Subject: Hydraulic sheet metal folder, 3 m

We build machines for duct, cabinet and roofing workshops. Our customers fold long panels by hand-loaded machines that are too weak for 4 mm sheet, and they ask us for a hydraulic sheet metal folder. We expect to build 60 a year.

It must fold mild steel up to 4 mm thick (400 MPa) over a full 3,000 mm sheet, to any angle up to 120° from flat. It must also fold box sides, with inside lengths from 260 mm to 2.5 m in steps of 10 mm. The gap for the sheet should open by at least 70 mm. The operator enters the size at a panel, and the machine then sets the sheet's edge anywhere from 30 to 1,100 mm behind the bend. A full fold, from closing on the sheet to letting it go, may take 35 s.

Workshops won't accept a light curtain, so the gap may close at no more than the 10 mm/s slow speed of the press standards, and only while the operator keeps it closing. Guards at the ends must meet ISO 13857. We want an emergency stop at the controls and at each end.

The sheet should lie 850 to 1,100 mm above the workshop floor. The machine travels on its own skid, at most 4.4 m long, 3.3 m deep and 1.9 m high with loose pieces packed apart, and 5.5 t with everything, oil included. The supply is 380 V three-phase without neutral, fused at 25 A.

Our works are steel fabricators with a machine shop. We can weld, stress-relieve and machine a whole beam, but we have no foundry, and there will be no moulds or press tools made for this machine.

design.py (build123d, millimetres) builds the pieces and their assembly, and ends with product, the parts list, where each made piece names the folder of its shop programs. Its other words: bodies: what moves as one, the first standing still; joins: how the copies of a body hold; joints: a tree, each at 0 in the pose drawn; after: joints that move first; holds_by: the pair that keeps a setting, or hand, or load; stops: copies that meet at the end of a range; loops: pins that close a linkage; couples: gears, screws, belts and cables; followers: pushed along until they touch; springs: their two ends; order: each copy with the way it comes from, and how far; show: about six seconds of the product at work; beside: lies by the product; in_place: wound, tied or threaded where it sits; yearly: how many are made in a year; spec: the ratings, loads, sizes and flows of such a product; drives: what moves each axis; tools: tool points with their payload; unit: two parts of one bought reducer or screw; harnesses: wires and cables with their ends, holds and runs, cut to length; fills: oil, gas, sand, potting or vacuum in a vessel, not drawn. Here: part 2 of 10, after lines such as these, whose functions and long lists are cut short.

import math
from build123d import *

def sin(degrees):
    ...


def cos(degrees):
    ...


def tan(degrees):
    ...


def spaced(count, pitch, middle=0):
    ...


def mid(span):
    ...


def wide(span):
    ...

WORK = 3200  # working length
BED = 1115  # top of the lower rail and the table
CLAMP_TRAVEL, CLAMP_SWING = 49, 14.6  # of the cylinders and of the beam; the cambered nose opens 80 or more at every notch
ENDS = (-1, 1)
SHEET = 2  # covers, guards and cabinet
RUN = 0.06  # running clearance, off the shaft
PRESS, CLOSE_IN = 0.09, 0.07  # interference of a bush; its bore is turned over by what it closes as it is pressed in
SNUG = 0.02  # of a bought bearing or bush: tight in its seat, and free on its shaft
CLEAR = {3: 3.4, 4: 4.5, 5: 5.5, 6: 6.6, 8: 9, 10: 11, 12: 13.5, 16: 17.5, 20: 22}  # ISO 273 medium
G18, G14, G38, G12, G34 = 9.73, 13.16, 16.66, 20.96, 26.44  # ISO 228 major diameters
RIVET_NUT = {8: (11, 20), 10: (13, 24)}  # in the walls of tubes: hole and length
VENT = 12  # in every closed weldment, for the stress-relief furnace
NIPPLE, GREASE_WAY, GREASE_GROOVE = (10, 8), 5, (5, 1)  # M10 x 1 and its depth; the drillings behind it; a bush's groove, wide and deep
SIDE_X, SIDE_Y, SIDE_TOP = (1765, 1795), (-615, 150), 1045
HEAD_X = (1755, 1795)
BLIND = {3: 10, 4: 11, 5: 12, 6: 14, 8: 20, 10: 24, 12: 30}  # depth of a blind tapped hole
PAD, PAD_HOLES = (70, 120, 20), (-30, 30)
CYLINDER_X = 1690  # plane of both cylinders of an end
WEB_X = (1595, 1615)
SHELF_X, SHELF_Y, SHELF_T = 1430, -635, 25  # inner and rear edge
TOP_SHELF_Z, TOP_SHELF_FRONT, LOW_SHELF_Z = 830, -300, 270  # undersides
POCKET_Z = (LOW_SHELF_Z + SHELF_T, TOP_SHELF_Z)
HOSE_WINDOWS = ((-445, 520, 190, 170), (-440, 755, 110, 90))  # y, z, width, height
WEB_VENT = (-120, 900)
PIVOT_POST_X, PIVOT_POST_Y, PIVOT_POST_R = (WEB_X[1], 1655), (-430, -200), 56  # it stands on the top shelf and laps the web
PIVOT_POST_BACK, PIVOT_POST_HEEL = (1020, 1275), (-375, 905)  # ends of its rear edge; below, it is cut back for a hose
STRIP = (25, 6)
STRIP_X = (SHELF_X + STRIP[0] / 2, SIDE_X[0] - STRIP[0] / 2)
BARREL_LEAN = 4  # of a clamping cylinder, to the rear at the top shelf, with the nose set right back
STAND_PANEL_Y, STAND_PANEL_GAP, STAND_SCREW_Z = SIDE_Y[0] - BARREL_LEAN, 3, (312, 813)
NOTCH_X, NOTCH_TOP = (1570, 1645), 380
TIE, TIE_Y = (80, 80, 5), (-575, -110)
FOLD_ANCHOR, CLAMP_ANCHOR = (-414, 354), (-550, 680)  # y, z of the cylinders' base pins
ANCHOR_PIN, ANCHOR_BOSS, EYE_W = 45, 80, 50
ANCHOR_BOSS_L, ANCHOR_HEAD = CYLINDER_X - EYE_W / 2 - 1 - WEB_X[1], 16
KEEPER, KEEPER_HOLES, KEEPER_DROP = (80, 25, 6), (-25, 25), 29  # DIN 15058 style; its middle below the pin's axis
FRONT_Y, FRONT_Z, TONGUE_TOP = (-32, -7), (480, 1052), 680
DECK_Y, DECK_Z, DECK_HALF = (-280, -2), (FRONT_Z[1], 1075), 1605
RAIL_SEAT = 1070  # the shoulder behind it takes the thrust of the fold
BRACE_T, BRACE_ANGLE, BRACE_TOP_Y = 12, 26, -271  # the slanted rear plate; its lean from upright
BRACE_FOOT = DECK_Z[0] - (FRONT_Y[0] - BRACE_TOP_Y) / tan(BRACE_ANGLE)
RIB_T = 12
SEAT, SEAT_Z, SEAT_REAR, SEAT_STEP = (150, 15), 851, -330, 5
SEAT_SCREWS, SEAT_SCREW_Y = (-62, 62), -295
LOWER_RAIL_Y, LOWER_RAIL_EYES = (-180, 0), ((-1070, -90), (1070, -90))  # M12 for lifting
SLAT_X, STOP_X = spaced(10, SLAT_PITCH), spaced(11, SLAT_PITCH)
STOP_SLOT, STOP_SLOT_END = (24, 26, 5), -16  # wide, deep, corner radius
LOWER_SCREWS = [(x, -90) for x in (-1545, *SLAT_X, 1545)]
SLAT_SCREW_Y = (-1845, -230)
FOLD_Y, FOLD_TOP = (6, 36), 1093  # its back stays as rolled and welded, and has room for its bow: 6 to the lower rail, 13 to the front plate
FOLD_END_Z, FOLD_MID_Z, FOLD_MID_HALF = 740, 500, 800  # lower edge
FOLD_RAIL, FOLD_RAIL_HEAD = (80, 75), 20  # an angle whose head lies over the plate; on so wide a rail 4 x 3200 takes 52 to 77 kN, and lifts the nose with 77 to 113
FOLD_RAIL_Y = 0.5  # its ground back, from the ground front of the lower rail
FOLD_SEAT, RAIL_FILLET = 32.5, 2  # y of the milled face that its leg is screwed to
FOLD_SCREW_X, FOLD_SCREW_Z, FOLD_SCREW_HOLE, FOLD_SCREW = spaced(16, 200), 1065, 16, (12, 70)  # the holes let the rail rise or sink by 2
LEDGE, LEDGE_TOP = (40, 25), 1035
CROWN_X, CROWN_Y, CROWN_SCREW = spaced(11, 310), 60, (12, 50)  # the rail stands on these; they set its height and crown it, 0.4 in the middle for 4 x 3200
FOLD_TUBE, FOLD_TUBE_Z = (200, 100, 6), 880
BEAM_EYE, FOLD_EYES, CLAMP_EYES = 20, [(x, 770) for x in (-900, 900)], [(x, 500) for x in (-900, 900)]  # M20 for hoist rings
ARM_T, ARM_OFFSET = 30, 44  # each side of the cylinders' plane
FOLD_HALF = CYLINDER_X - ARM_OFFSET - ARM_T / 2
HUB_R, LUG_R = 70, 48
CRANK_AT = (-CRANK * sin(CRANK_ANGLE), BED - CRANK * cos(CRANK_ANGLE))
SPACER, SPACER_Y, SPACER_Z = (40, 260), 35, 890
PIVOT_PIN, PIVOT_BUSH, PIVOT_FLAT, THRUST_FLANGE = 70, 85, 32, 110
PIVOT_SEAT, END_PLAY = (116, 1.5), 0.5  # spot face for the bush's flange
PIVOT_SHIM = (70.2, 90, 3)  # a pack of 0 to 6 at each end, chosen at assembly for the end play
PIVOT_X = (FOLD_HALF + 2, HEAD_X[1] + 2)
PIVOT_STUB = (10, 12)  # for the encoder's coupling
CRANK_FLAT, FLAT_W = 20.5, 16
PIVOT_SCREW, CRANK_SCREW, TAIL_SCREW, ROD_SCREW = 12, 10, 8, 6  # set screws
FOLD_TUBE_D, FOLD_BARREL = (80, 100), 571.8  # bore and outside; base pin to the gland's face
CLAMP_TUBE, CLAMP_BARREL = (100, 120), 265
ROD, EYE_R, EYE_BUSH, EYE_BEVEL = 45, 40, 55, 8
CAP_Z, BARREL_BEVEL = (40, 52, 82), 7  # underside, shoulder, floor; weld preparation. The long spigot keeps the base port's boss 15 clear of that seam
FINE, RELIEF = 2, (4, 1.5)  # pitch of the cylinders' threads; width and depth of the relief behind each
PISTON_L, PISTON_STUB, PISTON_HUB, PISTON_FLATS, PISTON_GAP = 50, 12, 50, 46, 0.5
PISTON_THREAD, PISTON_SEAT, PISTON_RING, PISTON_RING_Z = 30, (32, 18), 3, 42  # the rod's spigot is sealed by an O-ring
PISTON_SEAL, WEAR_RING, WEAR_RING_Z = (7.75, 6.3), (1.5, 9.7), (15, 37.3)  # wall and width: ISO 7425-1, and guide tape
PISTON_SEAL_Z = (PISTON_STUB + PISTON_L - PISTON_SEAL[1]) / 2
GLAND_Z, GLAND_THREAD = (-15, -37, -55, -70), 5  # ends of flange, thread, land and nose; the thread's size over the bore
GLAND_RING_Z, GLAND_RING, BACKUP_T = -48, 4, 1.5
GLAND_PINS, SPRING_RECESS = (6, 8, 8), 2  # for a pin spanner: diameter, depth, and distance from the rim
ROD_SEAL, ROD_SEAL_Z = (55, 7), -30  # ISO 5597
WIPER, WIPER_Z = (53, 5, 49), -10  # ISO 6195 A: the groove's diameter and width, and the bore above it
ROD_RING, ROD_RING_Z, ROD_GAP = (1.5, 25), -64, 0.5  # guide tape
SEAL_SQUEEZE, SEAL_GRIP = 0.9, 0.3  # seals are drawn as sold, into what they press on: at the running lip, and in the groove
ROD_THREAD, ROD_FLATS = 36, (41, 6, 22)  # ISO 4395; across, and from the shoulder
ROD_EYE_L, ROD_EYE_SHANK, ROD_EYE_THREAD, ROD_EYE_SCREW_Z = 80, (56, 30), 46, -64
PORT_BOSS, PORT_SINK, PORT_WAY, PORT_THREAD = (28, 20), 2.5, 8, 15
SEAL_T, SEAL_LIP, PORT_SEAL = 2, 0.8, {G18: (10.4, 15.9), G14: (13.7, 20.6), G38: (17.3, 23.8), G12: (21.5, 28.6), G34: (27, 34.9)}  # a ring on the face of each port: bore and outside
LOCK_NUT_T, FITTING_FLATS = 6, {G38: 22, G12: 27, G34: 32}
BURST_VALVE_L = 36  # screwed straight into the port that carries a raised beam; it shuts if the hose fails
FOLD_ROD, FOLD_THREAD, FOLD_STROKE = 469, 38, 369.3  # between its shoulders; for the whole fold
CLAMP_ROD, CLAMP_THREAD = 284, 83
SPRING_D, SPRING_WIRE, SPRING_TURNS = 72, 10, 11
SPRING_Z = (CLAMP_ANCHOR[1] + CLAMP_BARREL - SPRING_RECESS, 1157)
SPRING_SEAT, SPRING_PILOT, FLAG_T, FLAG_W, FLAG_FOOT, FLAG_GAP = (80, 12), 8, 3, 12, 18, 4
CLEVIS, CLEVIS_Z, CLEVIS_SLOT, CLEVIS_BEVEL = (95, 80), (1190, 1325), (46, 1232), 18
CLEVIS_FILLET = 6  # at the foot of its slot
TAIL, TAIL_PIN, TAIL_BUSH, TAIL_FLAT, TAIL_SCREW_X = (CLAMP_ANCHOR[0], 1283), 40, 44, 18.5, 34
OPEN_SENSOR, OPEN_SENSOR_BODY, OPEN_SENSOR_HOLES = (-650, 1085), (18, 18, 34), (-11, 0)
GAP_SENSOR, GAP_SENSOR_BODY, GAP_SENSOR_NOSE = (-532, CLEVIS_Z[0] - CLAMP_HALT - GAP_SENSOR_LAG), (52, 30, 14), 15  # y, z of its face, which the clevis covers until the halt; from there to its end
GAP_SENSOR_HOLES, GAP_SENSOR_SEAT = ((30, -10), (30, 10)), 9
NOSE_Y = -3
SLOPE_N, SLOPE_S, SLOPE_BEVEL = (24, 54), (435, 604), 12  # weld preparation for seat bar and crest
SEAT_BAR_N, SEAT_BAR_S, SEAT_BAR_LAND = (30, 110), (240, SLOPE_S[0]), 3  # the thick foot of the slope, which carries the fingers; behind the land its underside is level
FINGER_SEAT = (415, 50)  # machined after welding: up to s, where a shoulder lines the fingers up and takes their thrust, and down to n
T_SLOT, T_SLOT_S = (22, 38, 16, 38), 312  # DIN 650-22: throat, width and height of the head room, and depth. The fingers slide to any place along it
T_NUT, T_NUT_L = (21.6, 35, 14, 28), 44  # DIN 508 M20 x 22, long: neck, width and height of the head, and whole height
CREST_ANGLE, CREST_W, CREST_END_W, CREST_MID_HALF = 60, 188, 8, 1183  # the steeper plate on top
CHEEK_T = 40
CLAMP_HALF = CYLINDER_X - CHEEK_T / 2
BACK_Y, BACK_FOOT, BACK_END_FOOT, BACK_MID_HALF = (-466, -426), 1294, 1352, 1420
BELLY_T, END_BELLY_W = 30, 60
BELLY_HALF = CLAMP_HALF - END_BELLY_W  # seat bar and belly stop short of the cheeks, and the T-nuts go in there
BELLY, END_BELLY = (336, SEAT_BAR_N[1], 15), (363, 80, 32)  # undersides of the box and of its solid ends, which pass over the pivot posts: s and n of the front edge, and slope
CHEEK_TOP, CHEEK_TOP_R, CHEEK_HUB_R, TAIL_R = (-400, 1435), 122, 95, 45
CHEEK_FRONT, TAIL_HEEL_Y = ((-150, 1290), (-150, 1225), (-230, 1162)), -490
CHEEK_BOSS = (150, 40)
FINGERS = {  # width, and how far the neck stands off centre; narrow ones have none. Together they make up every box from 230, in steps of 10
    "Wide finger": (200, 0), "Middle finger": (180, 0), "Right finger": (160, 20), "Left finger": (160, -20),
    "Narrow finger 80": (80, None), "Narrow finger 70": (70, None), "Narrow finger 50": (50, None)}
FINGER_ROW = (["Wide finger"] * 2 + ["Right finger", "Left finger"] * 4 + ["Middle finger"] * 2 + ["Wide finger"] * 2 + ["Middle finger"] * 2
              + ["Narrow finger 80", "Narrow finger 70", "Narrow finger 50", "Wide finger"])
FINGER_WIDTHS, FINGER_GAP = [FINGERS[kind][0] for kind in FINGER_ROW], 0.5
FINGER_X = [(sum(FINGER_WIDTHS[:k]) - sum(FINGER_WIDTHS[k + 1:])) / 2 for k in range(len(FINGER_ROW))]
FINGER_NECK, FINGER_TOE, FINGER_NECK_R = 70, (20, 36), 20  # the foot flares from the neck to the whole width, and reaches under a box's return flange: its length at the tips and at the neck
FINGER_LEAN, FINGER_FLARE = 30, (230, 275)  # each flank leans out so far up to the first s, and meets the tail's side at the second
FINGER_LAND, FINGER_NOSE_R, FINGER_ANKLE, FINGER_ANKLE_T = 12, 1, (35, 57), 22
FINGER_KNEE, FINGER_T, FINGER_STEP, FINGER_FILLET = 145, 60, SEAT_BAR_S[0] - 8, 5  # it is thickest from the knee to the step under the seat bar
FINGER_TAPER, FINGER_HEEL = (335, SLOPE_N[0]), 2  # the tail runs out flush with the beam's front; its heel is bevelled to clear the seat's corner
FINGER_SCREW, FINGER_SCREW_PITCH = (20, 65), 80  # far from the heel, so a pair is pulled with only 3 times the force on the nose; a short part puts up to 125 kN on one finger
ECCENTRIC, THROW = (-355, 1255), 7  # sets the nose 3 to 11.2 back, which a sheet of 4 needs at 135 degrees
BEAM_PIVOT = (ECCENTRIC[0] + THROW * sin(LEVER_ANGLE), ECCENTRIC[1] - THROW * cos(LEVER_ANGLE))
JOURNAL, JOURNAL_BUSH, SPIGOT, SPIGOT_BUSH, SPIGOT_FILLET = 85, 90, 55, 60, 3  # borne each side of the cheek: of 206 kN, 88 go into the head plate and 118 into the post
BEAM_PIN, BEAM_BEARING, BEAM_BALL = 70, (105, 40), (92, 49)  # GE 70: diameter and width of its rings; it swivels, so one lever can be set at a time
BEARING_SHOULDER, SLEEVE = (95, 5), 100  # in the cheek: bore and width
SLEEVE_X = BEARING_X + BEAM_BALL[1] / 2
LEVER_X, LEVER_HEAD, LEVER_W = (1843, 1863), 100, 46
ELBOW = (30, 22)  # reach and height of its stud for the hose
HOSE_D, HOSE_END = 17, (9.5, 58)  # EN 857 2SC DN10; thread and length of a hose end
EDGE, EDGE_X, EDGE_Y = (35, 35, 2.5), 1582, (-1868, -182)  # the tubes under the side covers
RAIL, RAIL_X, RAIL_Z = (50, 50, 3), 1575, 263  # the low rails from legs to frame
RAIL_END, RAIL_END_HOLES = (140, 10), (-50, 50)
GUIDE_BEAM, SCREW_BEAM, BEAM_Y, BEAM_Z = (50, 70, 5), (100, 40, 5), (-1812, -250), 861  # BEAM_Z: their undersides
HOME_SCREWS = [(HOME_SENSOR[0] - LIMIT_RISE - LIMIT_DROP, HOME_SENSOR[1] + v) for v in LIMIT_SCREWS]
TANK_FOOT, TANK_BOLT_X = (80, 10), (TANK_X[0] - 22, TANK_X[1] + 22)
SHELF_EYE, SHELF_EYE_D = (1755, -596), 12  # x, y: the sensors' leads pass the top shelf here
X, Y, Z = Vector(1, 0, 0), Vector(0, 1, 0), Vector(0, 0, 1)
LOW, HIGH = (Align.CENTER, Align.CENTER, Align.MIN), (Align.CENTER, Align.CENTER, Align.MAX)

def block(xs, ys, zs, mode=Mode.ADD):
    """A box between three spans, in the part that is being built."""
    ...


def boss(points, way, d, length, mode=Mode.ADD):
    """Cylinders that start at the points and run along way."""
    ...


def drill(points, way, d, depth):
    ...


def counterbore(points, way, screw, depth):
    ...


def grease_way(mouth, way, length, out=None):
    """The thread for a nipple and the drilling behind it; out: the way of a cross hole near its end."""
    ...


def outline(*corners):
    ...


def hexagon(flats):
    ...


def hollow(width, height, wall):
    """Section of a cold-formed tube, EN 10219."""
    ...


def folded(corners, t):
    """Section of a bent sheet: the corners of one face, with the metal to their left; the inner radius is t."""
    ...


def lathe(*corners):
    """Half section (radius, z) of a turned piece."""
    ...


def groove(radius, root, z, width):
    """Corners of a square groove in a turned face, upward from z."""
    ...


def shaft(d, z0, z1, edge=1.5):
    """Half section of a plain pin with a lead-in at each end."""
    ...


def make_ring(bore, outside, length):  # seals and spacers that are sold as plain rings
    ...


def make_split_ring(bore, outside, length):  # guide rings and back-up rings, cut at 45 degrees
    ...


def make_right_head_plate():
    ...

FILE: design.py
def make_left_head_plate():
    with BuildPart() as plate:
        add(mirror(make_right_head_plate(), Plane.XY, mode=Mode.PRIVATE))
    return plate.part


def make_foot_pad():
    with BuildPart() as pad:
        Box(*PAD, align=LOW)
        drill([(0, y, 0) for y in PAD_HOLES], Z, CLEAR[12], PAD[2])  # M12 floor anchors
    return pad.part


def make_web():
    t, rear = wide(WEB_X), SIDE_Y[0] + SHEET
    with BuildPart() as web:
        with BuildSketch():
            Polygon((rear + 90, POCKET_Z[0]), (FRONT_Y[0], POCKET_Z[0]), (FRONT_Y[0], DECK_Z[0]), (TOP_SHELF_FRONT, DECK_Z[0]), (TOP_SHELF_FRONT, POCKET_Z[1]),
                    (rear, POCKET_Z[1]), (rear, NOTCH_TOP + 20), (rear + 90, NOTCH_TOP + 20), align=None)
            for y, z, width, height in HOSE_WINDOWS:
                with Locations((y, z)):
                    RectangleRounded(width, height, 30, mode=Mode.SUBTRACT)
        extrude(amount=t / 2, both=True)
        drill([(*WEB_VENT, t / 2)], -Z, VENT, t)
        drill([(y, z, t / 2) for y, z in HOME_SCREWS], -Z, 5, BLIND[5])
        for y, z in (FOLD_ANCHOR, CLAMP_ANCHOR):
            drill([(y, z, t / 2)], -Z, ANCHOR_PIN, t)
            drill([(y + u, z - KEEPER_DROP, t / 2) for u in KEEPER_HOLES], -Z, 8, t)
    return web.part


def make_pivot_post():  # the inner bearing of an eccentric
    t, (rear, front), foot = wide(PIVOT_POST_X), PIVOT_POST_Y, TOP_SHELF_Z + SHELF_T
    with BuildPart() as post:
        with BuildSketch():
            with Locations(ECCENTRIC):
                Circle(PIVOT_POST_R)
            Polygon((rear, PIVOT_POST_BACK[1]), (rear, BED), (front, BED), align=None)
            make_hull()
            Polygon((rear, BED), (rear, PIVOT_POST_BACK[0]), PIVOT_POST_HEEL, (PIVOT_POST_HEEL[0], foot), (front, foot), (front, BED), align=None)
        extrude(amount=t / 2, both=True)
        drill([(*ECCENTRIC, t / 2)], -Z, SPIGOT_BUSH, t)
    return post.part


def make_top_shelf():  # x from the cylinders' plane
    inner, side, outer = (x - CYLINDER_X for x in (SHELF_X, *SIDE_X))
    with BuildPart() as shelf:
        with BuildSketch():
            Polygon((inner, SHELF_Y), (outer, SHELF_Y), (outer, SIDE_Y[0]), (side, SIDE_Y[0]), (side, TOP_SHELF_FRONT), (inner, TOP_SHELF_FRONT), align=None)
            with Locations((0, CLAMP_ANCHOR[0] - BARREL_LEAN / 2)):
                Circle(CLAMP_TUBE[1] / 2 + 5, mode=Mode.SUBTRACT)
                with Locations((0, 77)):
                    RectangleRounded(50, 170, 15, mode=Mode.SUBTRACT)  # the ports pass here
            with Locations((SHELF_EYE[0] - CYLINDER_X, SHELF_EYE[1])):
                Circle(SHELF_EYE_D / 2, mode=Mode.SUBTRACT)
        extrude(amount=SHELF_T / 2, both=True)
    return shelf.part


def make_bottom_shelf():
    with BuildPart() as shelf:
        block((SHELF_X - CYLINDER_X, SIDE_X[0] - CYLINDER_X), (SHELF_Y, FRONT_Y[0]), (-SHELF_T / 2, SHELF_T / 2))
        drill([(RAIL_X + u - CYLINDER_X, SHELF_Y, 0) for u in RAIL_END_HOLES], Y, 10, BLIND[10] + 2)
    return shelf.part


def make_panel_strip():
    with BuildPart() as strip:
        Box(STRIP[0], wide(POCKET_Z), STRIP[1])
        drill([(0, z - mid(POCKET_Z), STRIP[1] / 2) for z in STAND_SCREW_Z], -Z, 6, STRIP[1])
    return strip.part


def make_tie():
    with BuildPart() as tube:
        extrude(Plane.YZ * hollow(*TIE), SIDE_X[0], both=True)
        drill([(x, 0, TIE[1] / 2) for x in TANK_BOLT_X], -Z, RIVET_NUT[10][0], 2 * TIE[2])
    return tube.part


def make_anchor_boss():
    with BuildPart() as ring:
        Cylinder(ANCHOR_BOSS / 2, ANCHOR_BOSS_L, align=LOW)
        chamfer(ring.edges().sort_by(Axis.Z)[-1], 1.5)
        Hole(ANCHOR_PIN / 2)
    return ring.part


KEEPER_SLOT = (KEEPER_DROP - KEEPER[1] / 2 - 0.2, (-0.2, KEEPER[2] + 0.3))  # its floor, and its span along the pin


def make_anchor_pin():  # z = 0 on the web's inner face; the nipple's thread also takes a puller
    with BuildPart() as pin:
        revolve(shaft(ANCHOR_PIN - RUN, WEB_X[0] - SIDE_X[0] + 1, ANCHOR_HEAD), Axis.Z)
        block((KEEPER_SLOT[0], ANCHOR_PIN), (-ANCHOR_PIN, ANCHOR_PIN), KEEPER_SLOT[1], Mode.SUBTRACT)
        grease_way((0, 0, ANCHOR_HEAD), -Z, ANCHOR_HEAD + CYLINDER_X - WEB_X[0], X)
    return pin.part


def make_keeper():
    with BuildPart() as keeper:
        Box(*KEEPER, align=LOW)
        fillet(keeper.edges().filter_by(Axis.Z), 2)
        drill([(u, 0, 0) for u in KEEPER_HOLES], Z, CLEAR[8], KEEPER[2])
    return keeper.part


def brace_y(z):
    """The outer face of the lower beam's slanted plate at a height."""
    return FRONT_Y[0] - (z - BRACE_FOOT) * tan(BRACE_ANGLE)


def make_front_plate():
    with BuildPart() as plate:
        block((-WEB_X[1], WEB_X[1]), FRONT_Z, (0, wide(FRONT_Y)))
        block((-SIDE_X[0], SIDE_X[0]), (FRONT_Z[0], TONGUE_TOP), (0, wide(FRONT_Y)))
    return plate.part


DECK_SCREWS = [(x, SLAT_SCREW_Y[1]) for x in (-EDGE_X, *SLAT_X, EDGE_X)]


def make_deck():
    t = wide(DECK_Z)
    with BuildPart() as plate:
        block((-DECK_HALF, DECK_HALF), DECK_Y, (0, t))
        block((-DECK_HALF, DECK_HALF), LOWER_RAIL_Y, (RAIL_SEAT - DECK_Z[0], t), Mode.SUBTRACT)
        drill([(x, y, 0) for x, y in LOWER_SCREWS], Z, 12, t)
        drill([(x, y, 0) for x, y in DECK_SCREWS], Z, 8, t)
    return plate.part


def make_brace():  # both long edges are bevelled to lie on their neighbours
    width = (DECK_Z[0] - BRACE_FOOT) / cos(BRACE_ANGLE)
    with BuildPart() as plate:
        extrude(Plane.YZ * outline((0, 0), (BRACE_T / tan(BRACE_ANGLE), -BRACE_T), (width - BRACE_T * tan(BRACE_ANGLE), -BRACE_T), (width, 0)), WEB_X[0], both=True)
    return plate.part


def make_lower_rib():
    inset = BRACE_T / cos(BRACE_ANGLE)
    with BuildPart() as rib:
        with BuildSketch():
            Polygon((FRONT_Y[0], DECK_Z[0]), (BRACE_TOP_Y + inset, DECK_Z[0]), (brace_y(640) + inset, 640), (FRONT_Y[0], 640), align=None)
            chamfer(vertices().sort_by_distance((0, DECK_Z[0]))[0], 15)  # clears the seam
        extrude(amount=RIB_T / 2, both=True)
    return rib.part


def make_gauge_seat():
    with BuildPart() as seat:
        extrude(Plane.YZ * outline((SEAT_REAR, SEAT_STEP), (SEAT_REAR, -SEAT[1]), *[(brace_y(SEAT_Z + z), z) for z in (-SEAT[1], SEAT_STEP)]), SEAT[0] / 2, both=True)
        block((-SEAT[0] / 2, SEAT[0] / 2), (SEAT_REAR, BEAM_Y[1]), (0, SEAT_STEP), Mode.SUBTRACT)
        drill([(u, SEAT_SCREW_Y, 0) for u in SEAT_SCREWS], -Z, 10, SEAT[1])
    return seat.part


def make_seat_gusset():
    top, foot = SEAT_Z - SEAT[1], 700
    with BuildPart() as gusset:
        extrude(outline((SEAT_REAR + 10, top), (SEAT_REAR + 10, top - 15), (brace_y(foot) - 15, foot), (brace_y(foot), foot), (brace_y(top), top)), RIB_T / 2, both=True)
    return gusset.part


def make_lower_rail():  # z = 0 is the bed
    t = BED - RAIL_SEAT
    with BuildPart() as rail:
        block((-WORK / 2, WORK / 2), LOWER_RAIL_Y, (-t, 0))
        chamfer(rail.edges().filter_by(Axis.X).group_by(Axis.Y)[0], 1)  # clears the corner of its seat, and lets the sheet on
        with BuildSketch():
            with Locations(*[(x, STOP_SLOT_END) for x in STOP_X]):
                RectangleRounded(STOP_SLOT[0], wide(LOWER_RAIL_Y), STOP_SLOT[2], align=(Align.CENTER, Align.MAX))  # the gauge stops run in these
        extrude(amount=-STOP_SLOT[1], mode=Mode.SUBTRACT)
        counterbore([(x, y, 0) for x, y in LOWER_SCREWS], -Z, 12, t)
        drill([(x, y, 0) for x, y in LOWER_RAIL_EYES], -Z, 12, BLIND[12])
    return rail.part


def make_stand_panel():  # x from the cylinders' plane
    with BuildPart() as panel:
        with BuildSketch():
            with Locations((SHELF_X - CYLINDER_X, mid(POCKET_Z))):
                Rectangle(SIDE_X[0] - STAND_PANEL_GAP - SHELF_X, wide(POCKET_Z) - 2 * STAND_PANEL_GAP, align=(Align.MIN, Align.CENTER))
            with Locations((mid(NOTCH_X) - CYLINDER_X, POCKET_Z[0])):
                SlotOverall(2 * (NOTCH_TOP - POCKET_Z[0]), wide(NOTCH_X), rotation=90, mode=Mode.SUBTRACT)
            with Locations(*[(x - CYLINDER_X, z) for x in STRIP_X for z in STAND_SCREW_Z]):
                Circle(CLEAR[6] / 2, mode=Mode.SUBTRACT)
        extrude(amount=SHEET / 2, both=True)
    return panel.part


# ---- Folding beam; y and z from the bend line
def make_folding_plate():
    with BuildPart() as plate:
        block((-FOLD_HALF, FOLD_HALF), FOLD_Y, (FOLD_MID_Z - BED, FOLD_TOP - BED))
        for e in ENDS:
            extrude(Plane.XZ * outline((e * FOLD_MID_HALF, FOLD_MID_Z - BED), (e * FOLD_HALF, FOLD_MID_Z - BED), (e * FOLD_HALF, FOLD_END_Z - BED)), 2 * FOLD_Y[1], both=True, mode=Mode.SUBTRACT)
        block((-FOLD_HALF, FOLD_HALF), (FOLD_SEAT, FOLD_Y[1]), (LEDGE_TOP - BED, 0), Mode.SUBTRACT)
        drill([(x, FOLD_SEAT, FOLD_SCREW_Z - BED) for x in FOLD_SCREW_X], -Y, 12, wide(FOLD_Y))
        drill([(x, FOLD_Y[0], z - BED) for x, z in FOLD_EYES], Y, BEAM_EYE, wide(FOLD_Y))
    return plate.part


def make_crowning_ledge():  # y = 0 on the folding plate, z = 0 on top
    with BuildPart() as ledge:
        block((-WORK / 2, WORK / 2), (0, LEDGE[0]), (-LEDGE[1], 0))
        drill([(x, CROWN_Y - FOLD_Y[1], 0) for x in CROWN_X], -Z, CROWN_SCREW[0], LEDGE[1])
    return ledge.part


def make_folding_tube():
    with BuildPart() as tube:
        extrude(Plane.YZ * hollow(*FOLD_TUBE), FOLD_HALF, both=True)
        drill([(0, 0, -FOLD_TUBE[1] / 2)], Z, VENT, FOLD_TUBE[2])
    return tube.part


def make_folding_rail():
    (width, height), leg = FOLD_RAIL, FOLD_SEAT - FOLD_RAIL_Y
    with BuildPart() as rail:
        with BuildSketch(Plane.YZ):
            Polygon((0, 0), (0, -FOLD_RAIL_HEAD), (leg, -FOLD_RAIL_HEAD), (leg, -height), (width, -height), (width, 0), align=None)
            fillet(vertices().sort_by_distance((leg, -FOLD_RAIL_HEAD))[0], RAIL_FILLET)
            fillet(vertices().sort_by_distance((width, 0))[0], RAIL_FILLET)  # the sheet slides over this edge
        extrude(amount=WORK / 2, both=True)
        drill([(x, width, FOLD_SCREW_Z - BED) for x in FOLD_SCREW_X], -Y, FOLD_SCREW_HOLE, width)
    return rail.part


def make_folding_arm():
    crank = Vector(CRANK_AT[0], CRANK_AT[1] - BED)
    with BuildPart() as arm:
        with BuildSketch():
            Circle(HUB_R)
            with Locations(crank):
                Circle(LUG_R)
            with Locations((FOLD_Y[1] + FOLD_TUBE[0] / 2, FOLD_TUBE_Z - BED)):
                Rectangle(*FOLD_TUBE[:2])
            with Locations((mid(FOLD_Y), FOLD_END_Z - BED)):
                Rectangle(wide(FOLD_Y), 10, align=(Align.CENTER, Align.MIN))
            make_hull()
            Circle(PIVOT_PIN / 2, mode=Mode.SUBTRACT)
            with Locations(crank):
                Circle(ANCHOR_PIN / 2, mode=Mode.SUBTRACT)
        extrude(amount=ARM_T / 2, both=True)
        drill([(0, 0, 0)], Y, PIVOT_SCREW, 2 * HUB_R)  # set screws lock both pins
        drill([crank], -X, CRANK_SCREW, 2 * LUG_R)
    return arm.part


def make_arm_spacer():
    with BuildPart() as spacer:
        Box(2 * ARM_OFFSET - ARM_T, *SPACER)
    return spacer.part


def flats(places, radius):
    """Flats for set screws on the +x side of a pin."""
    for z in places:
        block((radius, 3 * radius), (-2 * radius, 2 * radius), (z - FLAT_W / 2, z + FLAT_W / 2), Mode.SUBTRACT)


def make_pivot_pin():  # z from the cylinders' plane
    inner, outer = (x - CYLINDER_X for x in PIVOT_X)
    with BuildPart() as pin:
        revolve(shaft(PIVOT_PIN - RUN, inner, outer, 2), Axis.Z)
        revolve(shaft(PIVOT_STUB[0] - RUN / 2, outer - 1, outer + PIVOT_STUB[1], 0.5), Axis.Z)
        flats((-ARM_OFFSET, ARM_OFFSET), PIVOT_FLAT)
    return pin.part


CRANK_PIN_HALF = ARM_OFFSET + ARM_T / 2


def make_crank_pin():
    with BuildPart() as pin:
        revolve(shaft(ANCHOR_PIN - RUN, -CRANK_PIN_HALF, CRANK_PIN_HALF), Axis.Z)
        flats((-ARM_OFFSET, ARM_OFFSET), CRANK_FLAT)
        grease_way((0, 0, -CRANK_PIN_HALF), Z, CRANK_PIN_HALF, X)
    return pin.part


def bush(bore, seat, length, flange=0, grooved_at=None):
    """A bronze bush from z = 0 to length, with lead-ins and a grease groove; a thrust flange lies below z = 0."""
    r, outside = (bore + CLOSE_IN) / 2, (seat + PRESS) / 2
    foot = [(outside, 0), (THRUST_FLANGE / 2, 0), (THRUST_FLANGE / 2, -flange)] if flange else [(outside, 0)]
    channel = groove(r, r + GREASE_GROOVE[1], (grooved_at or length / 2) - GREASE_GROOVE[0] / 2, GREASE_GROOVE[0])
    with BuildPart() as ring:
        revolve(lathe((r + 0.5, -flange), (r, 0.5 - flange), *channel, (r, length - 0.5), (r + 0.5, length), (outside - 0.7, length), (outside, length - 2), *foot), Axis.Z)
    return ring.part


PIVOT_BUSH_X = HEAD_X[0] + PIVOT_SEAT[1]
PIVOT_OIL_Z = mid(HEAD_X) - PIVOT_BUSH_X


def make_pivot_bush():
    with BuildPart() as ring:
        add(bush(PIVOT_PIN, PIVOT_BUSH, HEAD_X[1] - PIVOT_BUSH_X, PIVOT_BUSH_X - CYLINDER_X - CRANK_PIN_HALF - PIVOT_SHIM[2] - END_PLAY, PIVOT_OIL_Z))
        drill([(0, 0, PIVOT_OIL_Z)], X, GREASE_WAY - 1, PIVOT_BUSH)
    return ring.part


def make_eye_bush():
    return bush(ANCHOR_PIN, EYE_BUSH, EYE_W)


# ---- Cylinders; the base pin lies along x and the ports face -y
def port_levels(length):
    return (CAP_Z[2] + PISTON_STUB / 2, length + mid(GLAND_Z[2:]))


def barrel(tube, length):
    bore, outside = tube[0] / 2, tube[1] / 2
    top, thread, foot = length + GLAND_Z[0], bore + GLAND_THREAD / 2, length + GLAND_Z[1] - 2
    with BuildPart() as pipe:
        revolve(lathe((bore, CAP_Z[1]), (outside - BARREL_BEVEL, CAP_Z[1]), (outside, CAP_Z[1] + BARREL_BEVEL), (outside, top), (thread + 1, top), (thread, top - 1),
                      (thread, foot + RELIEF[0]), (thread + 0.3, foot + RELIEF[0]), (thread + 0.3, foot), (thread - FINE / 2, foot), (bore, foot - 4)), Axis.Z)  # the cone leads the seals in
        drill([(0, PORT_SINK - outside, z) for z in port_levels(length)], -Y, PORT_BOSS[0] + 1, 10)
        drill([(0, 0, z) for z in port_levels(length)], -Y, PORT_WAY, outside)
    return pipe.part


def base_cap(tube):
    spigot, outside = tube[0] / 2 - 0.15, tube[1] / 2
    with BuildPart() as cap:
        revolve(lathe((0, CAP_Z[0]), (outside - 1, CAP_Z[0]), (outside, CAP_Z[0] + 1), (outside, CAP_Z[1]), (spigot, CAP_Z[1]), (spigot, CAP_Z[2] - 1), (spigot - 1, CAP_Z[2]), (0, CAP_Z[2])), Axis.Z)
    return cap.part


def make_base_eye():  # z runs along the base pin, y up to the cap
    top = CAP_Z[0]
    with BuildPart() as eye:
        with BuildSketch():
            with BuildLine():
                Polyline((EYE_R, 0), (EYE_R, top - EYE_BEVEL), (EYE_R - EYE_BEVEL, top), (EYE_BEVEL - EYE_R, top), (-EYE_R, top - EYE_BEVEL), (-EYE_R, 0))  # bevelled for the weld
                CenterArc((0, 0), EYE_R, 180, 180)
            make_face()
            Circle(EYE_BUSH / 2, mode=Mode.SUBTRACT)
        extrude(amount=EYE_W / 2, both=True)
    return eye.part


def piston(tube):
    bore, r, hub, seat, thread = tube[0] / 2, (tube[0] - PISTON_GAP) / 2, PISTON_HUB / 2, PISTON_SEAT[0] / 2, PISTON_THREAD / 2
    lower, upper = (groove(r, bore - WEAR_RING[0], z, WEAR_RING[1]) for z in WEAR_RING_Z)
    seal = groove(r, bore - PISTON_SEAL[0], PISTON_SEAL_Z, PISTON_SEAL[1])
    ring = groove(seat, seat + 0.8 * PISTON_RING, PISTON_RING_Z - 2, 4)
    with BuildPart() as body:
        revolve(lathe((thread, 0), (hub - 0.5, 0), (hub, 0.5), (hub, PISTON_STUB), (r - 1, PISTON_STUB), (r, PISTON_STUB + 1), *lower, *seal, *upper, (r, PISTON_L - 1), (r - 1, PISTON_L),
                      (seat + 1, PISTON_L), (seat, PISTON_L - 2.5), *ring[::-1], (seat, PISTON_L - PISTON_SEAT[1]), (thread, PISTON_L - PISTON_SEAT[1])), Axis.Z)
        for e in ENDS:
            block((e * PISTON_FLATS / 2, e * hub), (-hub, hub), (0, PISTON_STUB), Mode.SUBTRACT)  # spanner flats
        drill([(0, 0, PISTON_STUB / 2)], X, ROD_SCREW, hub)
    return body.part


def gland(tube, recess=0):
    """recess: the depth of a seat for the spring."""
    bore, outside, rod, lip = tube[0] / 2, tube[1] / 2, (ROD + ROD_GAP) / 2, WIPER[2] / 2
    land, thread = bore - RUN / 2, bore + GLAND_THREAD / 2
    ring = groove(land, bore - 0.8 * GLAND_RING, GLAND_RING_Z - 0.65 * GLAND_RING, 1.3 * GLAND_RING + BACKUP_T)
    inside = [*groove(rod, ROD / 2 + ROD_RING[0], ROD_RING_Z, ROD_RING[1]), *groove(rod, ROD_SEAL[0] / 2, ROD_SEAL_Z, ROD_SEAL[1] + 1), *groove(rod, WIPER[0] / 2, WIPER_Z, WIPER[1])[:3]]
    face = [(lip, -recess), (SPRING_D / 2 + 1, -recess), (SPRING_D / 2 + 1, 0)] if recess else [(lip, 0)]
    with BuildPart() as body:
        revolve(lathe(*face, (outside - 1, 0), (outside, -1), (outside, GLAND_Z[0]), *groove(thread, thread - RELIEF[1], GLAND_Z[0] - RELIEF[0], RELIEF[0])[2::-1],
                      (thread, GLAND_Z[1] + RELIEF[1]), (thread - RELIEF[1], GLAND_Z[1]), (land, GLAND_Z[1]), *ring[::-1], (land, GLAND_Z[2] + 1), (land - 1, GLAND_Z[2]),
                      (bore - 6, GLAND_Z[2]), (bore - 6, GLAND_Z[3]), (rod + 1, GLAND_Z[3]), (rod, GLAND_Z[3] + 2), *inside, (lip, WIPER_Z + WIPER[1])), Axis.Z)
        drill([(e * (outside - GLAND_PINS[2]), 0, 0) for e in ENDS], -Z, *GLAND_PINS[:2])
    return body.part


def piston_rod(length, thread):
    """z = 0 on the piston's shoulder."""
    inner, seat, outer, r = PISTON_THREAD / 2, (PISTON_SEAT[0] - RUN) / 2, ROD_THREAD / 2, (ROD - RUN) / 2
    foot, step, top, (run, deep) = 1 - PISTON_L, 1 - PISTON_SEAT[1], length + thread, RELIEF
    with BuildPart() as rod:
        revolve(lathe((0, foot), (inner - deep, foot), (inner, foot + deep), *groove(inner, inner - deep, step - run, run)[:3], (seat - 1, step), (seat, step + 3), (seat, 0),
                      (r, 0), (r, length - 4), (r - 1.5, length), *groove(outer, outer - deep, length, run)[1:], (outer, top - deep), (outer - deep, top), (0, top)), Axis.Z)
        for e in ENDS:
            block((e * ROD_FLATS[0] / 2, e * ROD), (-ROD, ROD), (length - ROD_FLATS[2], length - ROD_FLATS[1]), Mode.SUBTRACT)
    return rod.part


def make_folding_barrel():
    return barrel(FOLD_TUBE_D, FOLD_BARREL)


def make_clamping_barrel():
    return barrel(CLAMP_TUBE, CLAMP_BARREL)


def make_folding_cap():
    return base_cap(FOLD_TUBE_D)


def make_clamping_cap():
    return base_cap(CLAMP_TUBE)


def make_folding_piston():
    return piston(FOLD_TUBE_D)


def make_clamping_piston():
    return piston(CLAMP_TUBE)


def make_folding_gland():
    return gland(FOLD_TUBE_D)


def make_clamping_gland():
    return gland(CLAMP_TUBE, SPRING_RECESS)


def make_folding_rod():
    return piston_rod(FOLD_ROD, FOLD_THREAD)


def make_clamping_rod():
    return piston_rod(CLAMP_ROD, CLAMP_THREAD)


def make_port_boss():  # ISO 1179 G3/8
    with BuildPart() as port:
        Cylinder(PORT_BOSS[0] / 2, PORT_BOSS[1], align=LOW)
        Hole(PORT_WAY / 2)
        drill([(0, 0, PORT_BOSS[1])], -Z, G38, PORT_THREAD)
    return port.part

def make_rod_eye():  # z runs along the crank pin, the rod comes from -y
    with BuildPart() as eye:
        with BuildSketch():
            Circle(EYE_R)
            with Locations((0, -ROD_EYE_L + ROD_EYE_SHANK[1])):
                Rectangle(ROD_EYE_SHANK[0], 1, align=(Align.CENTER, Align.MIN))
            make_hull()
            with Locations((0, -ROD_EYE_L)):
                Rectangle(*ROD_EYE_SHANK, align=(Align.CENTER, Align.MIN))
            Circle(EYE_BUSH / 2, mode=Mode.SUBTRACT)
        extrude(amount=EYE_W / 2, both=True)
        drill([(0, -ROD_EYE_L, 0)], Y, ROD_THREAD, ROD_EYE_THREAD)
        drill([(0, ROD_EYE_SCREW_Z, 0)], -X, ROD_SCREW, EYE_R)
    return eye.part


def make_rod_seal():  # U-cup, its lips toward -z
    r, outside, high = ROD / 2, ROD_SEAL[0] / 2, ROD_SEAL[1]
    with BuildPart() as seal:
        revolve(lathe((r, high), (r - SEAL_SQUEEZE, 1.2), (r, 0), (r + 1.5, 0), (r + 2.5, 3), (outside - 1.5, 0), (outside - 0.6, 0), (outside + SEAL_GRIP, 1.2), (outside, high)), Axis.Z)
    return seal.part


def make_wiper():  # its lip stands out of the gland's groove, toward +z
    r, outside, high = ROD / 2, (WIPER[0] + SEAL_GRIP) / 2, WIPER[1]
    with BuildPart() as wiper:
        revolve(lathe((r + 0.5, 0), (outside, 0), (outside, high), (WIPER[2] / 2 - 0.2, high), (r + 0.6, high + 3), (r - 0.4, high + 3), (r + 0.5, high - 1)), Axis.Z)
    return wiper.part


def make_piston_seal(tube):  # a slide ring on its O-ring
    root, lip, width = tube[0] / 2 - PISTON_SEAL[0], tube[0] / 2 + SEAL_SQUEEZE, PISTON_SEAL[1]
    with BuildPart() as seal:
        revolve(lathe((root, 1.5), (root + 1.5, 0.4), (lip - 3.5, 0.4), (lip - 3.5, 0), (lip - 1, 0), (lip, 1.5), (lip, width - 1.5), (lip - 1, width), (lip - 3.5, width),
                      (lip - 3.5, width - 0.4), (root + 1.5, width - 0.4), (root, width - 1.5)), Axis.Z)
    return seal.part


def make_wear_ring(tube):
    return make_split_ring(tube[0] - 2 * WEAR_RING[0], tube[0] - RUN, WEAR_RING[1] - 0.2)


def make_backup_ring(tube):
    return make_split_ring(tube[0] - 1.6 * GLAND_RING, tube[0] - RUN, BACKUP_T)


def make_rod_ring():
    return make_split_ring(ROD + RUN, ROD + 2 * ROD_RING[0], ROD_RING[1] - 0.2)


def make_elbow(stud=G38):  # BS 5200, on an adjustable stud ISO 1179-3; its G3/8 hose end points along +x
    with BuildPart() as elbow:
        boss([(0, 0, -12)], Z, stud, 22)
        block((-11, 14), (-11, 11), (10, ELBOW[1] + 10))
        boss([(0, 0, ELBOW[1])], X, G38, ELBOW[0])
        drill([(0, 0, ELBOW[1])], -Z, 9, ELBOW[1] + 12)
        drill([(-4, 0, ELBOW[1])], X, 8, ELBOW[0] + 4)
    return elbow.part


def make_stud_nut(stud):  # locks a fitting once it is aimed, and presses its seal
    with BuildPart() as nut:
        extrude(hexagon(FITTING_FLATS[stud]), LOCK_NUT_T)
        Hole(stud / 2)
    return nut.part


def make_port_seal(thread):
    return make_ring(*PORT_SEAL[thread], SEAL_T)


def make_bonded_seal(thread):  # its centring lip grips the stud, so that it can't drop off or seat askew
    with BuildPart() as seal:
        add(make_port_seal(thread))
        add(at(z=(SEAL_T - SEAL_LIP) / 2) * make_ring(thread, PORT_SEAL[thread][1], SEAL_LIP))
    return seal.part


def make_burst_valve():  # G3/8, male to the cylinder and female to the line
    with BuildPart() as valve:
        Cylinder(G38 / 2, 12, align=HIGH)
        extrude(hexagon(24), BURST_VALVE_L)
        Hole(PORT_WAY / 2)
        drill([(0, 0, BURST_VALVE_L)], -Z, G38, PORT_THREAD)
    return valve.part


def make_hose_end():  # G3/8 swivel nut and crimped ferrule; z = 0 is the nut's rim
    with BuildPart() as end:
        extrude(hexagon(22), 19)
        revolve(lathe((0, 19), (9, 19), (9, 24), (10, 24), (11, 25), (11, HOSE_END[1] - 1), (10, HOSE_END[1]), (0, HOSE_END[1])), Axis.Z)
        Hole(4)
        drill([(0, 0, 0)], Z, G38, HOSE_END[0])
    return end.part


def make_spring():  # ends ground flat
    length, r = wide(SPRING_Z), (SPRING_D - SPRING_WIRE) / 2
    with BuildPart() as spring:
        with BuildLine() as coil:
            Helix(length / SPRING_TURNS, length, r)
        with BuildSketch(Plane(coil.line @ 0, z_dir=coil.line % 0)):
            Circle(SPRING_WIRE / 2)
        sweep(path=coil.line, is_frenet=True)
        for z in (-SPRING_WIRE, length):
            block((-SPRING_D, SPRING_D), (-SPRING_D, SPRING_D), (z, z + SPRING_WIRE), Mode.SUBTRACT)
    return spring.part


def make_spring_seat():
    with BuildPart() as seat:
        Cylinder(SPRING_SEAT[0] / 2, SPRING_SEAT[1], align=LOW)
        Cylinder(SPRING_D / 2 - SPRING_WIRE - 1, SPRING_PILOT, align=HIGH)
        chamfer(seat.edges().group_by(Axis.Z)[0] + seat.edges().group_by(Axis.Z)[-1], 1)
        Hole(ROD_THREAD / 2 + 0.25)
    return seat.part


FLAG_REACH = round(math.dist((CYLINDER_X, TAIL[0]), (HEAD_X[0] - OPEN_SENSOR_BODY[0] / 2, OPEN_SENSOR[0]))) + 2 - FLAG_FOOT
FLAG_DROP = CLEVIS_Z[0] - FLAG_T - CLAMP_TRAVEL - OPEN_SENSOR[1] - OPEN_SENSOR_BODY[2] / 2 - FLAG_GAP


def make_sensor_flag():  # +x points to the sensor; with the clamp open its foot hangs 1.7 to 3.5 above it, as the cylinder leans
    with BuildPart() as flag:
        extrude(Plane.XZ * folded([(0, 0), (FLAG_REACH, 0), (FLAG_REACH, -FLAG_DROP), (FLAG_REACH + FLAG_FOOT, -FLAG_DROP)], FLAG_T), FLAG_W / 2, both=True)
        Cylinder(SPRING_SEAT[0] / 2 - 5, FLAG_T, align=LOW)
        drill([(0, 0, 0)], Z, ROD_THREAD + 0.5, FLAG_T)
    return flag.part


def make_block_sensor():  # senses toward +y
    with BuildPart() as sensor:
        Box(OPEN_SENSOR_BODY[0], OPEN_SENSOR_BODY[2], OPEN_SENSOR_BODY[1], align=LOW)
        drill([(0, v, 0) for v in OPEN_SENSOR_HOLES], Z, CLEAR[3], OPEN_SENSOR_BODY[1])
    return sensor.part


def make_flat_sensor():  # senses along z; its socket faces +x
    length, width, height = GAP_SENSOR_BODY
    with BuildPart() as sensor:
        block((-GAP_SENSOR_NOSE, length - GAP_SENSOR_NOSE), (-width / 2, width / 2), (0, height))
        drill([(*hole, 0) for hole in GAP_SENSOR_HOLES], Z, CLEAR[4], height)
        drill([(*hole, GAP_SENSOR_SEAT) for hole in GAP_SENSOR_HOLES], Z, 8.4, height)
    return sensor.part


def make_clevis():  # about its pin
    foot, top = (z - TAIL[1] for z in CLEVIS_Z)
    with BuildPart() as clevis:
        block((-CLEVIS[0] / 2, CLEVIS[0] / 2), (-CLEVIS[1] / 2, CLEVIS[1] / 2), (foot, top))
        chamfer(clevis.edges().filter_by(Axis.X).group_by(Axis.Z)[-1], CLEVIS_BEVEL)
        block((-CLEVIS_SLOT[0] / 2, CLEVIS_SLOT[0] / 2), (-CLEVIS[1], CLEVIS[1]), (CLEVIS_SLOT[1] - TAIL[1], top), Mode.SUBTRACT)
        fillet(clevis.edges().filter_by(Axis.Y).group_by(Axis.Z)[1], CLEVIS_FILLET)
        drill([(-CLEVIS[0] / 2, 0, 0)], X, TAIL_PIN, CLEVIS[0])
        drill([(0, 0, foot)], Z, ROD_THREAD, CLEVIS_SLOT[1] + CLEVIS_FILLET - CLEVIS_Z[0])
        drill([(e * TAIL_SCREW_X, 0, 0) for e in ENDS], Y, TAIL_SCREW, CLEVIS[1] / 2)
    return clevis.part


def make_tail_pin():
    with BuildPart() as pin:
        revolve(shaft(TAIL_PIN - RUN, -CLEVIS[0] / 2, CLEVIS[0] / 2), Axis.Z)
        flats((-TAIL_SCREW_X, TAIL_SCREW_X), TAIL_FLAT)
        drill([(0, 0, CLEVIS[0] / 2)], -Z, 10, BLIND[10])  # for a puller
        grease_way((0, 0, -CLEVIS[0] / 2), Z, CLEVIS[0] / 2, X)
    return pin.part


# ---- Clamping beam
def slope(s, n):
    """The machine's y and z at a place on the sloping front."""
    return (NOSE_Y - (s + n) * sin(45), BED + (s - n) * sin(45))


def under_slope(y):
    """Height of the sloping plate's underside."""
    return BED + NOSE_Y - y - SLOPE_N[1] / sin(45)


def under_belly(y, s, n, angle):
    """Height of the belly's underside."""
    front, height = slope(s, n)
    return height + (front - y) * tan(angle)


def belly_section(s, n, angle):
    """Corners of the belly plate, from its front edge to the rear; both long edges are bevelled."""
    width = (slope(s, n)[0] - BACK_Y[1]) / cos(angle)
    return (0, 0), (BELLY_T / tan(45 - angle), -BELLY_T), (width + BELLY_T * tan(angle), -BELLY_T), (width, 0)


def tee(neck, head, head_height, height, middle=0, mouth=0):
    """Corners of a T-slot or of its nut, from the neck's end."""
    half = [(neck / 2, 0), (neck / 2, height - head_height), (head / 2, height - head_height), (head / 2, height)]
    return [(middle + e * u, mouth + v) for e in (1, -1) for u, v in half[::e]]


SEAT_DEEP = FINGER_SEAT[1] - SEAT_BAR_N[0]
SEAT_BAR_UNDERSIDE = ((SEAT_BAR_S[0] + SEAT_BAR_N[1] - FINGER_SEAT[1] - SEAT_BAR_LAND, wide(SEAT_BAR_N)), (SEAT_BAR_S[0], SEAT_DEEP + SEAT_BAR_LAND))
T_NUT_N = FINGER_SEAT[1] + (T_SLOT[3] - T_SLOT[2]) - (T_NUT[3] - T_NUT[2])  # its neck's end, with its head drawn against the slot's lips


def make_seat_bar():  # y up the slope, z into the beam
    (foot, top), shoulder = SEAT_BAR_S, FINGER_SEAT[0]
    with BuildPart() as bar:
        with BuildSketch(Plane.YZ):
            Polygon((foot, SEAT_DEEP), (shoulder, SEAT_DEEP), (shoulder, 0), (top, 0), (top, wide(SEAT_BAR_N)), *SEAT_BAR_UNDERSIDE, align=None)
            Polygon(*tee(*T_SLOT, T_SLOT_S, SEAT_DEEP), align=None, mode=Mode.SUBTRACT)
        extrude(amount=BELLY_HALF, both=True)
    return bar.part


def make_t_nut():  # z = 0 at its neck's end
    with BuildPart() as nut:
        extrude(Plane.YZ * outline(*tee(*T_NUT)), T_NUT_L / 2, both=True)
        Hole(FINGER_SCREW[0] / 2)
    return nut.part


def make_sloping_plate():  # y up the slope, z into the beam
    t = wide(SLOPE_N)
    with BuildPart() as plate:
        block((-CLAMP_HALF, CLAMP_HALF), SLOPE_S, (0, t))
        chamfer(plate.edges().filter_by(Axis.X).group_by(Axis.Z)[0], SLOPE_BEVEL)
        drill([(x, s, 0) for x, s in CLAMP_EYES], Z, BEAM_EYE, t)  # they also vent the box
    return plate.part


def make_crest_plate():  # its foot is bevelled to stand on the sloping plate's edge
    t = wide(SLOPE_N)
    foot = -t * tan(CREST_ANGLE - 45)
    with BuildPart() as plate:
        extrude(outline((-CLAMP_HALF, foot), (CLAMP_HALF, foot), (CLAMP_HALF, CREST_END_W), (CREST_MID_HALF, CREST_W), (-CREST_MID_HALF, CREST_W), (-CLAMP_HALF, CREST_END_W)), t)
        extrude(Plane.YZ * outline((0, 0), (foot, t), (foot, 0)), CLAMP_HALF, both=True, mode=Mode.SUBTRACT)
    return plate.part


def make_back_plate():  # its top edge is bevelled to lie under the sloping plate
    t, top = wide(BACK_Y), under_slope(BACK_Y[0])
    with BuildPart() as plate:
        extrude(outline((-BACK_MID_HALF, BACK_FOOT), (BACK_MID_HALF, BACK_FOOT), (CLAMP_HALF, BACK_END_FOOT), (CLAMP_HALF, top), (-CLAMP_HALF, top), (-CLAMP_HALF, BACK_END_FOOT)), t)
        extrude(Plane.YZ * outline((top, t), (top, 0), (top - t, 0)), CLAMP_HALF, both=True, mode=Mode.SUBTRACT)
    return plate.part


def make_belly_plate():
    with BuildPart() as plate:
        extrude(Plane.YZ * outline(*belly_section(*BELLY)), BELLY_HALF, both=True)
    return plate.part


def make_belly_end():  # a block that fills the box from the seat bar's end to the cheek
    (s, n, angle), back = END_BELLY, BACK_Y[1]
    with BuildPart() as end:
        extrude(outline(slope(s, n), slope(s, SLOPE_N[1]), (back, under_slope(back)), (back, under_belly(back, *END_BELLY))), END_BELLY_W / 2, both=True)
    return end.part


def make_clamping_rib():
    def on_belly(y):
        return y, under_belly(y, *BELLY) + BELLY_T / cos(BELLY[2])
    tip, back = slope(SEAT_BAR_S[1] - 20, SEAT_BAR_N[1]), BACK_Y[1]
    notch = slope(SEAT_BAR_S[1], SEAT_BAR_N[1]), slope(SEAT_BAR_S[1] + 20, SLOPE_N[1])  # clears the seat bar's seam
    with BuildPart() as rib:
        extrude(outline(on_belly(tip[0]), tip, *notch, (back, under_slope(back)), on_belly(back)), RIB_T / 2, both=True)
    return rib.part


def make_right_cheek():
    with BuildSketch() as tail:
        with Locations(CHEEK_TOP):
            Circle(CHEEK_TOP_R)
        with Locations(TAIL):
            Circle(TAIL_R)
        Polygon(TAIL, (TAIL_HEEL_Y, TAIL[1] - TAIL_R), ECCENTRIC, align=None)
        make_hull()
    with BuildPart() as cheek:
        with BuildSketch():
            with Locations(CHEEK_TOP):
                Circle(CHEEK_TOP_R)
            with Locations(BEAM_PIVOT):
                Circle(CHEEK_HUB_R)
            Polygon(*CHEEK_FRONT, ECCENTRIC, align=None)
            make_hull()
            add(tail.sketch)
        extrude(amount=CHEEK_T / 2, both=True)
        drill([(*BEAM_PIVOT, CHEEK_T / 2)], -Z, BEARING_SHOULDER[0], CHEEK_T)
        drill([(*BEAM_PIVOT, CHEEK_T / 2)], -Z, BEAM_BEARING[0], CHEEK_T - BEARING_SHOULDER[1])
        drill([(*TAIL, CHEEK_T / 2)], -Z, TAIL_BUSH, CHEEK_T)
    return cheek.part


def make_left_cheek():
    with BuildPart() as cheek:
        add(mirror(make_right_cheek(), Plane.XY, mode=Mode.PRIVATE))
    return cheek.part


def make_cheek_boss():
    with BuildPart() as ring:
        Cylinder(CHEEK_BOSS[0] / 2, CHEEK_BOSS[1], align=LOW)
        chamfer(ring.edges().sort_by(Axis.Z)[-1], 1.5)
        Hole(BEAM_BEARING[0] / 2)
    return ring.part


def make_beam_bearing():  # the outer ring, ISO 12240-1 series E
    outside, width = BEAM_BEARING
    with BuildPart() as ring:
        Cylinder((outside + SNUG) / 2, width)
        chamfer(ring.edges().filter_by(GeomType.CIRCLE), 1)
        Sphere((BEAM_BALL[0] + RUN) / 2, mode=Mode.SUBTRACT)
    return ring.part


def make_beam_bearing_ball():
    ball, width = BEAM_BALL
    with BuildPart() as ring:
        Sphere(ball / 2)
        Box(2 * ball, 2 * ball, width, mode=Mode.INTERSECT)
        Hole(BEAM_PIN / 2)
        chamfer(ring.edges().filter_by(GeomType.CIRCLE).sort_by(SortBy.RADIUS)[:2], 1)
    return ring.part


def make_pivot_sleeve():  # faced at assembly to the room between bearing and head plate, which takes up the weldments' lengths
    with BuildPart() as sleeve:
        Cylinder(SLEEVE / 2, HEAD_X[0] - END_PLAY - SLEEVE_X, align=LOW)
        Hole((BEAM_PIN + END_PLAY) / 2)
    return sleeve.part


FINGER_FOOT = ((FINGER_KNEE, FINGER_T), (FINGER_ANKLE[1], FINGER_ANKLE_T), (FINGER_ANKLE[0], FINGER_ANKLE_T), (FINGER_LAND * sin(45), FINGER_LAND * sin(45)))  # s, n: from the knee to the land


def finger_screws(kind):
    return spaced(1 if FINGERS[kind][1] is None else 2, FINGER_SCREW_PITCH)


FINGER_BOLTS = [x + u for kind, x in zip(FINGER_ROW, FINGER_X) for u in finger_screws(kind)]


def finger_plan(kind):
    """Flared foot, neck and tail."""
    width, shift = FINGERS[kind]
    with BuildSketch() as plan:
        Rectangle(width - FINGER_GAP, FINGER_SEAT[0], align=(Align.CENTER, Align.MIN))
        if shift is not None:
            for e in ENDS:
                edge, neck = e * (width - FINGER_GAP) / 2, shift + e * FINGER_NECK / 2
                flank = [(neck, FINGER_TOE[1])]
                if abs(edge - neck) > FINGER_LEAN:
                    flank.append((neck + e * FINGER_LEAN, FINGER_FLARE[0]))
                Polygon(*[(edge, FINGER_TOE[0]), *flank, (edge, FINGER_FLARE[1])][::-e], align=None, mode=Mode.SUBTRACT)
                fillet([vertices().sort_by_distance(corner)[0] for corner in flank], FINGER_NECK_R)
    return plan.sketch


def make_finger(kind):
    """A clamping finger: its nose lies on the x axis, y runs up the slope and z into the beam."""
    tail, seat = FINGER_SEAT
    with BuildPart() as finger:
        with BuildSketch(Plane.YZ):
            Polygon((0, 0), (FINGER_TAPER[0], 0), (tail, FINGER_TAPER[1]), (tail, seat), (FINGER_STEP, seat), (FINGER_STEP, FINGER_T), *FINGER_FOOT, align=None)
            fillet(vertices().sort_by_distance((0, 0))[0], FINGER_NOSE_R)
            fillet(vertices().sort_by_distance((FINGER_STEP, seat))[0], FINGER_FILLET)
            chamfer(vertices().sort_by_distance((tail, seat))[0], FINGER_HEEL)
        extrude(amount=FINGERS[kind][0] / 2, both=True)
        extrude(finger_plan(kind), FINGER_T, mode=Mode.INTERSECT)
        counterbore([(u, T_SLOT_S, 0) for u in finger_screws(kind)], Z, FINGER_SCREW[0], seat)
    return finger.part


# ---- Nose setting; z runs outward, x along the lever
ECCENTRIC_Z = (PIVOT_POST_X[0] - HEAD_X[0], wide(HEAD_X) - 0.2, LEVER_X[0] - HEAD_X[0], LEVER_X[1] - HEAD_X[0] - 0.5)  # ends of spigot, journal, neck and stub
SPIGOT_ROOT = PIVOT_POST_X[1] - HEAD_X[0] + SPIGOT_FILLET + 2
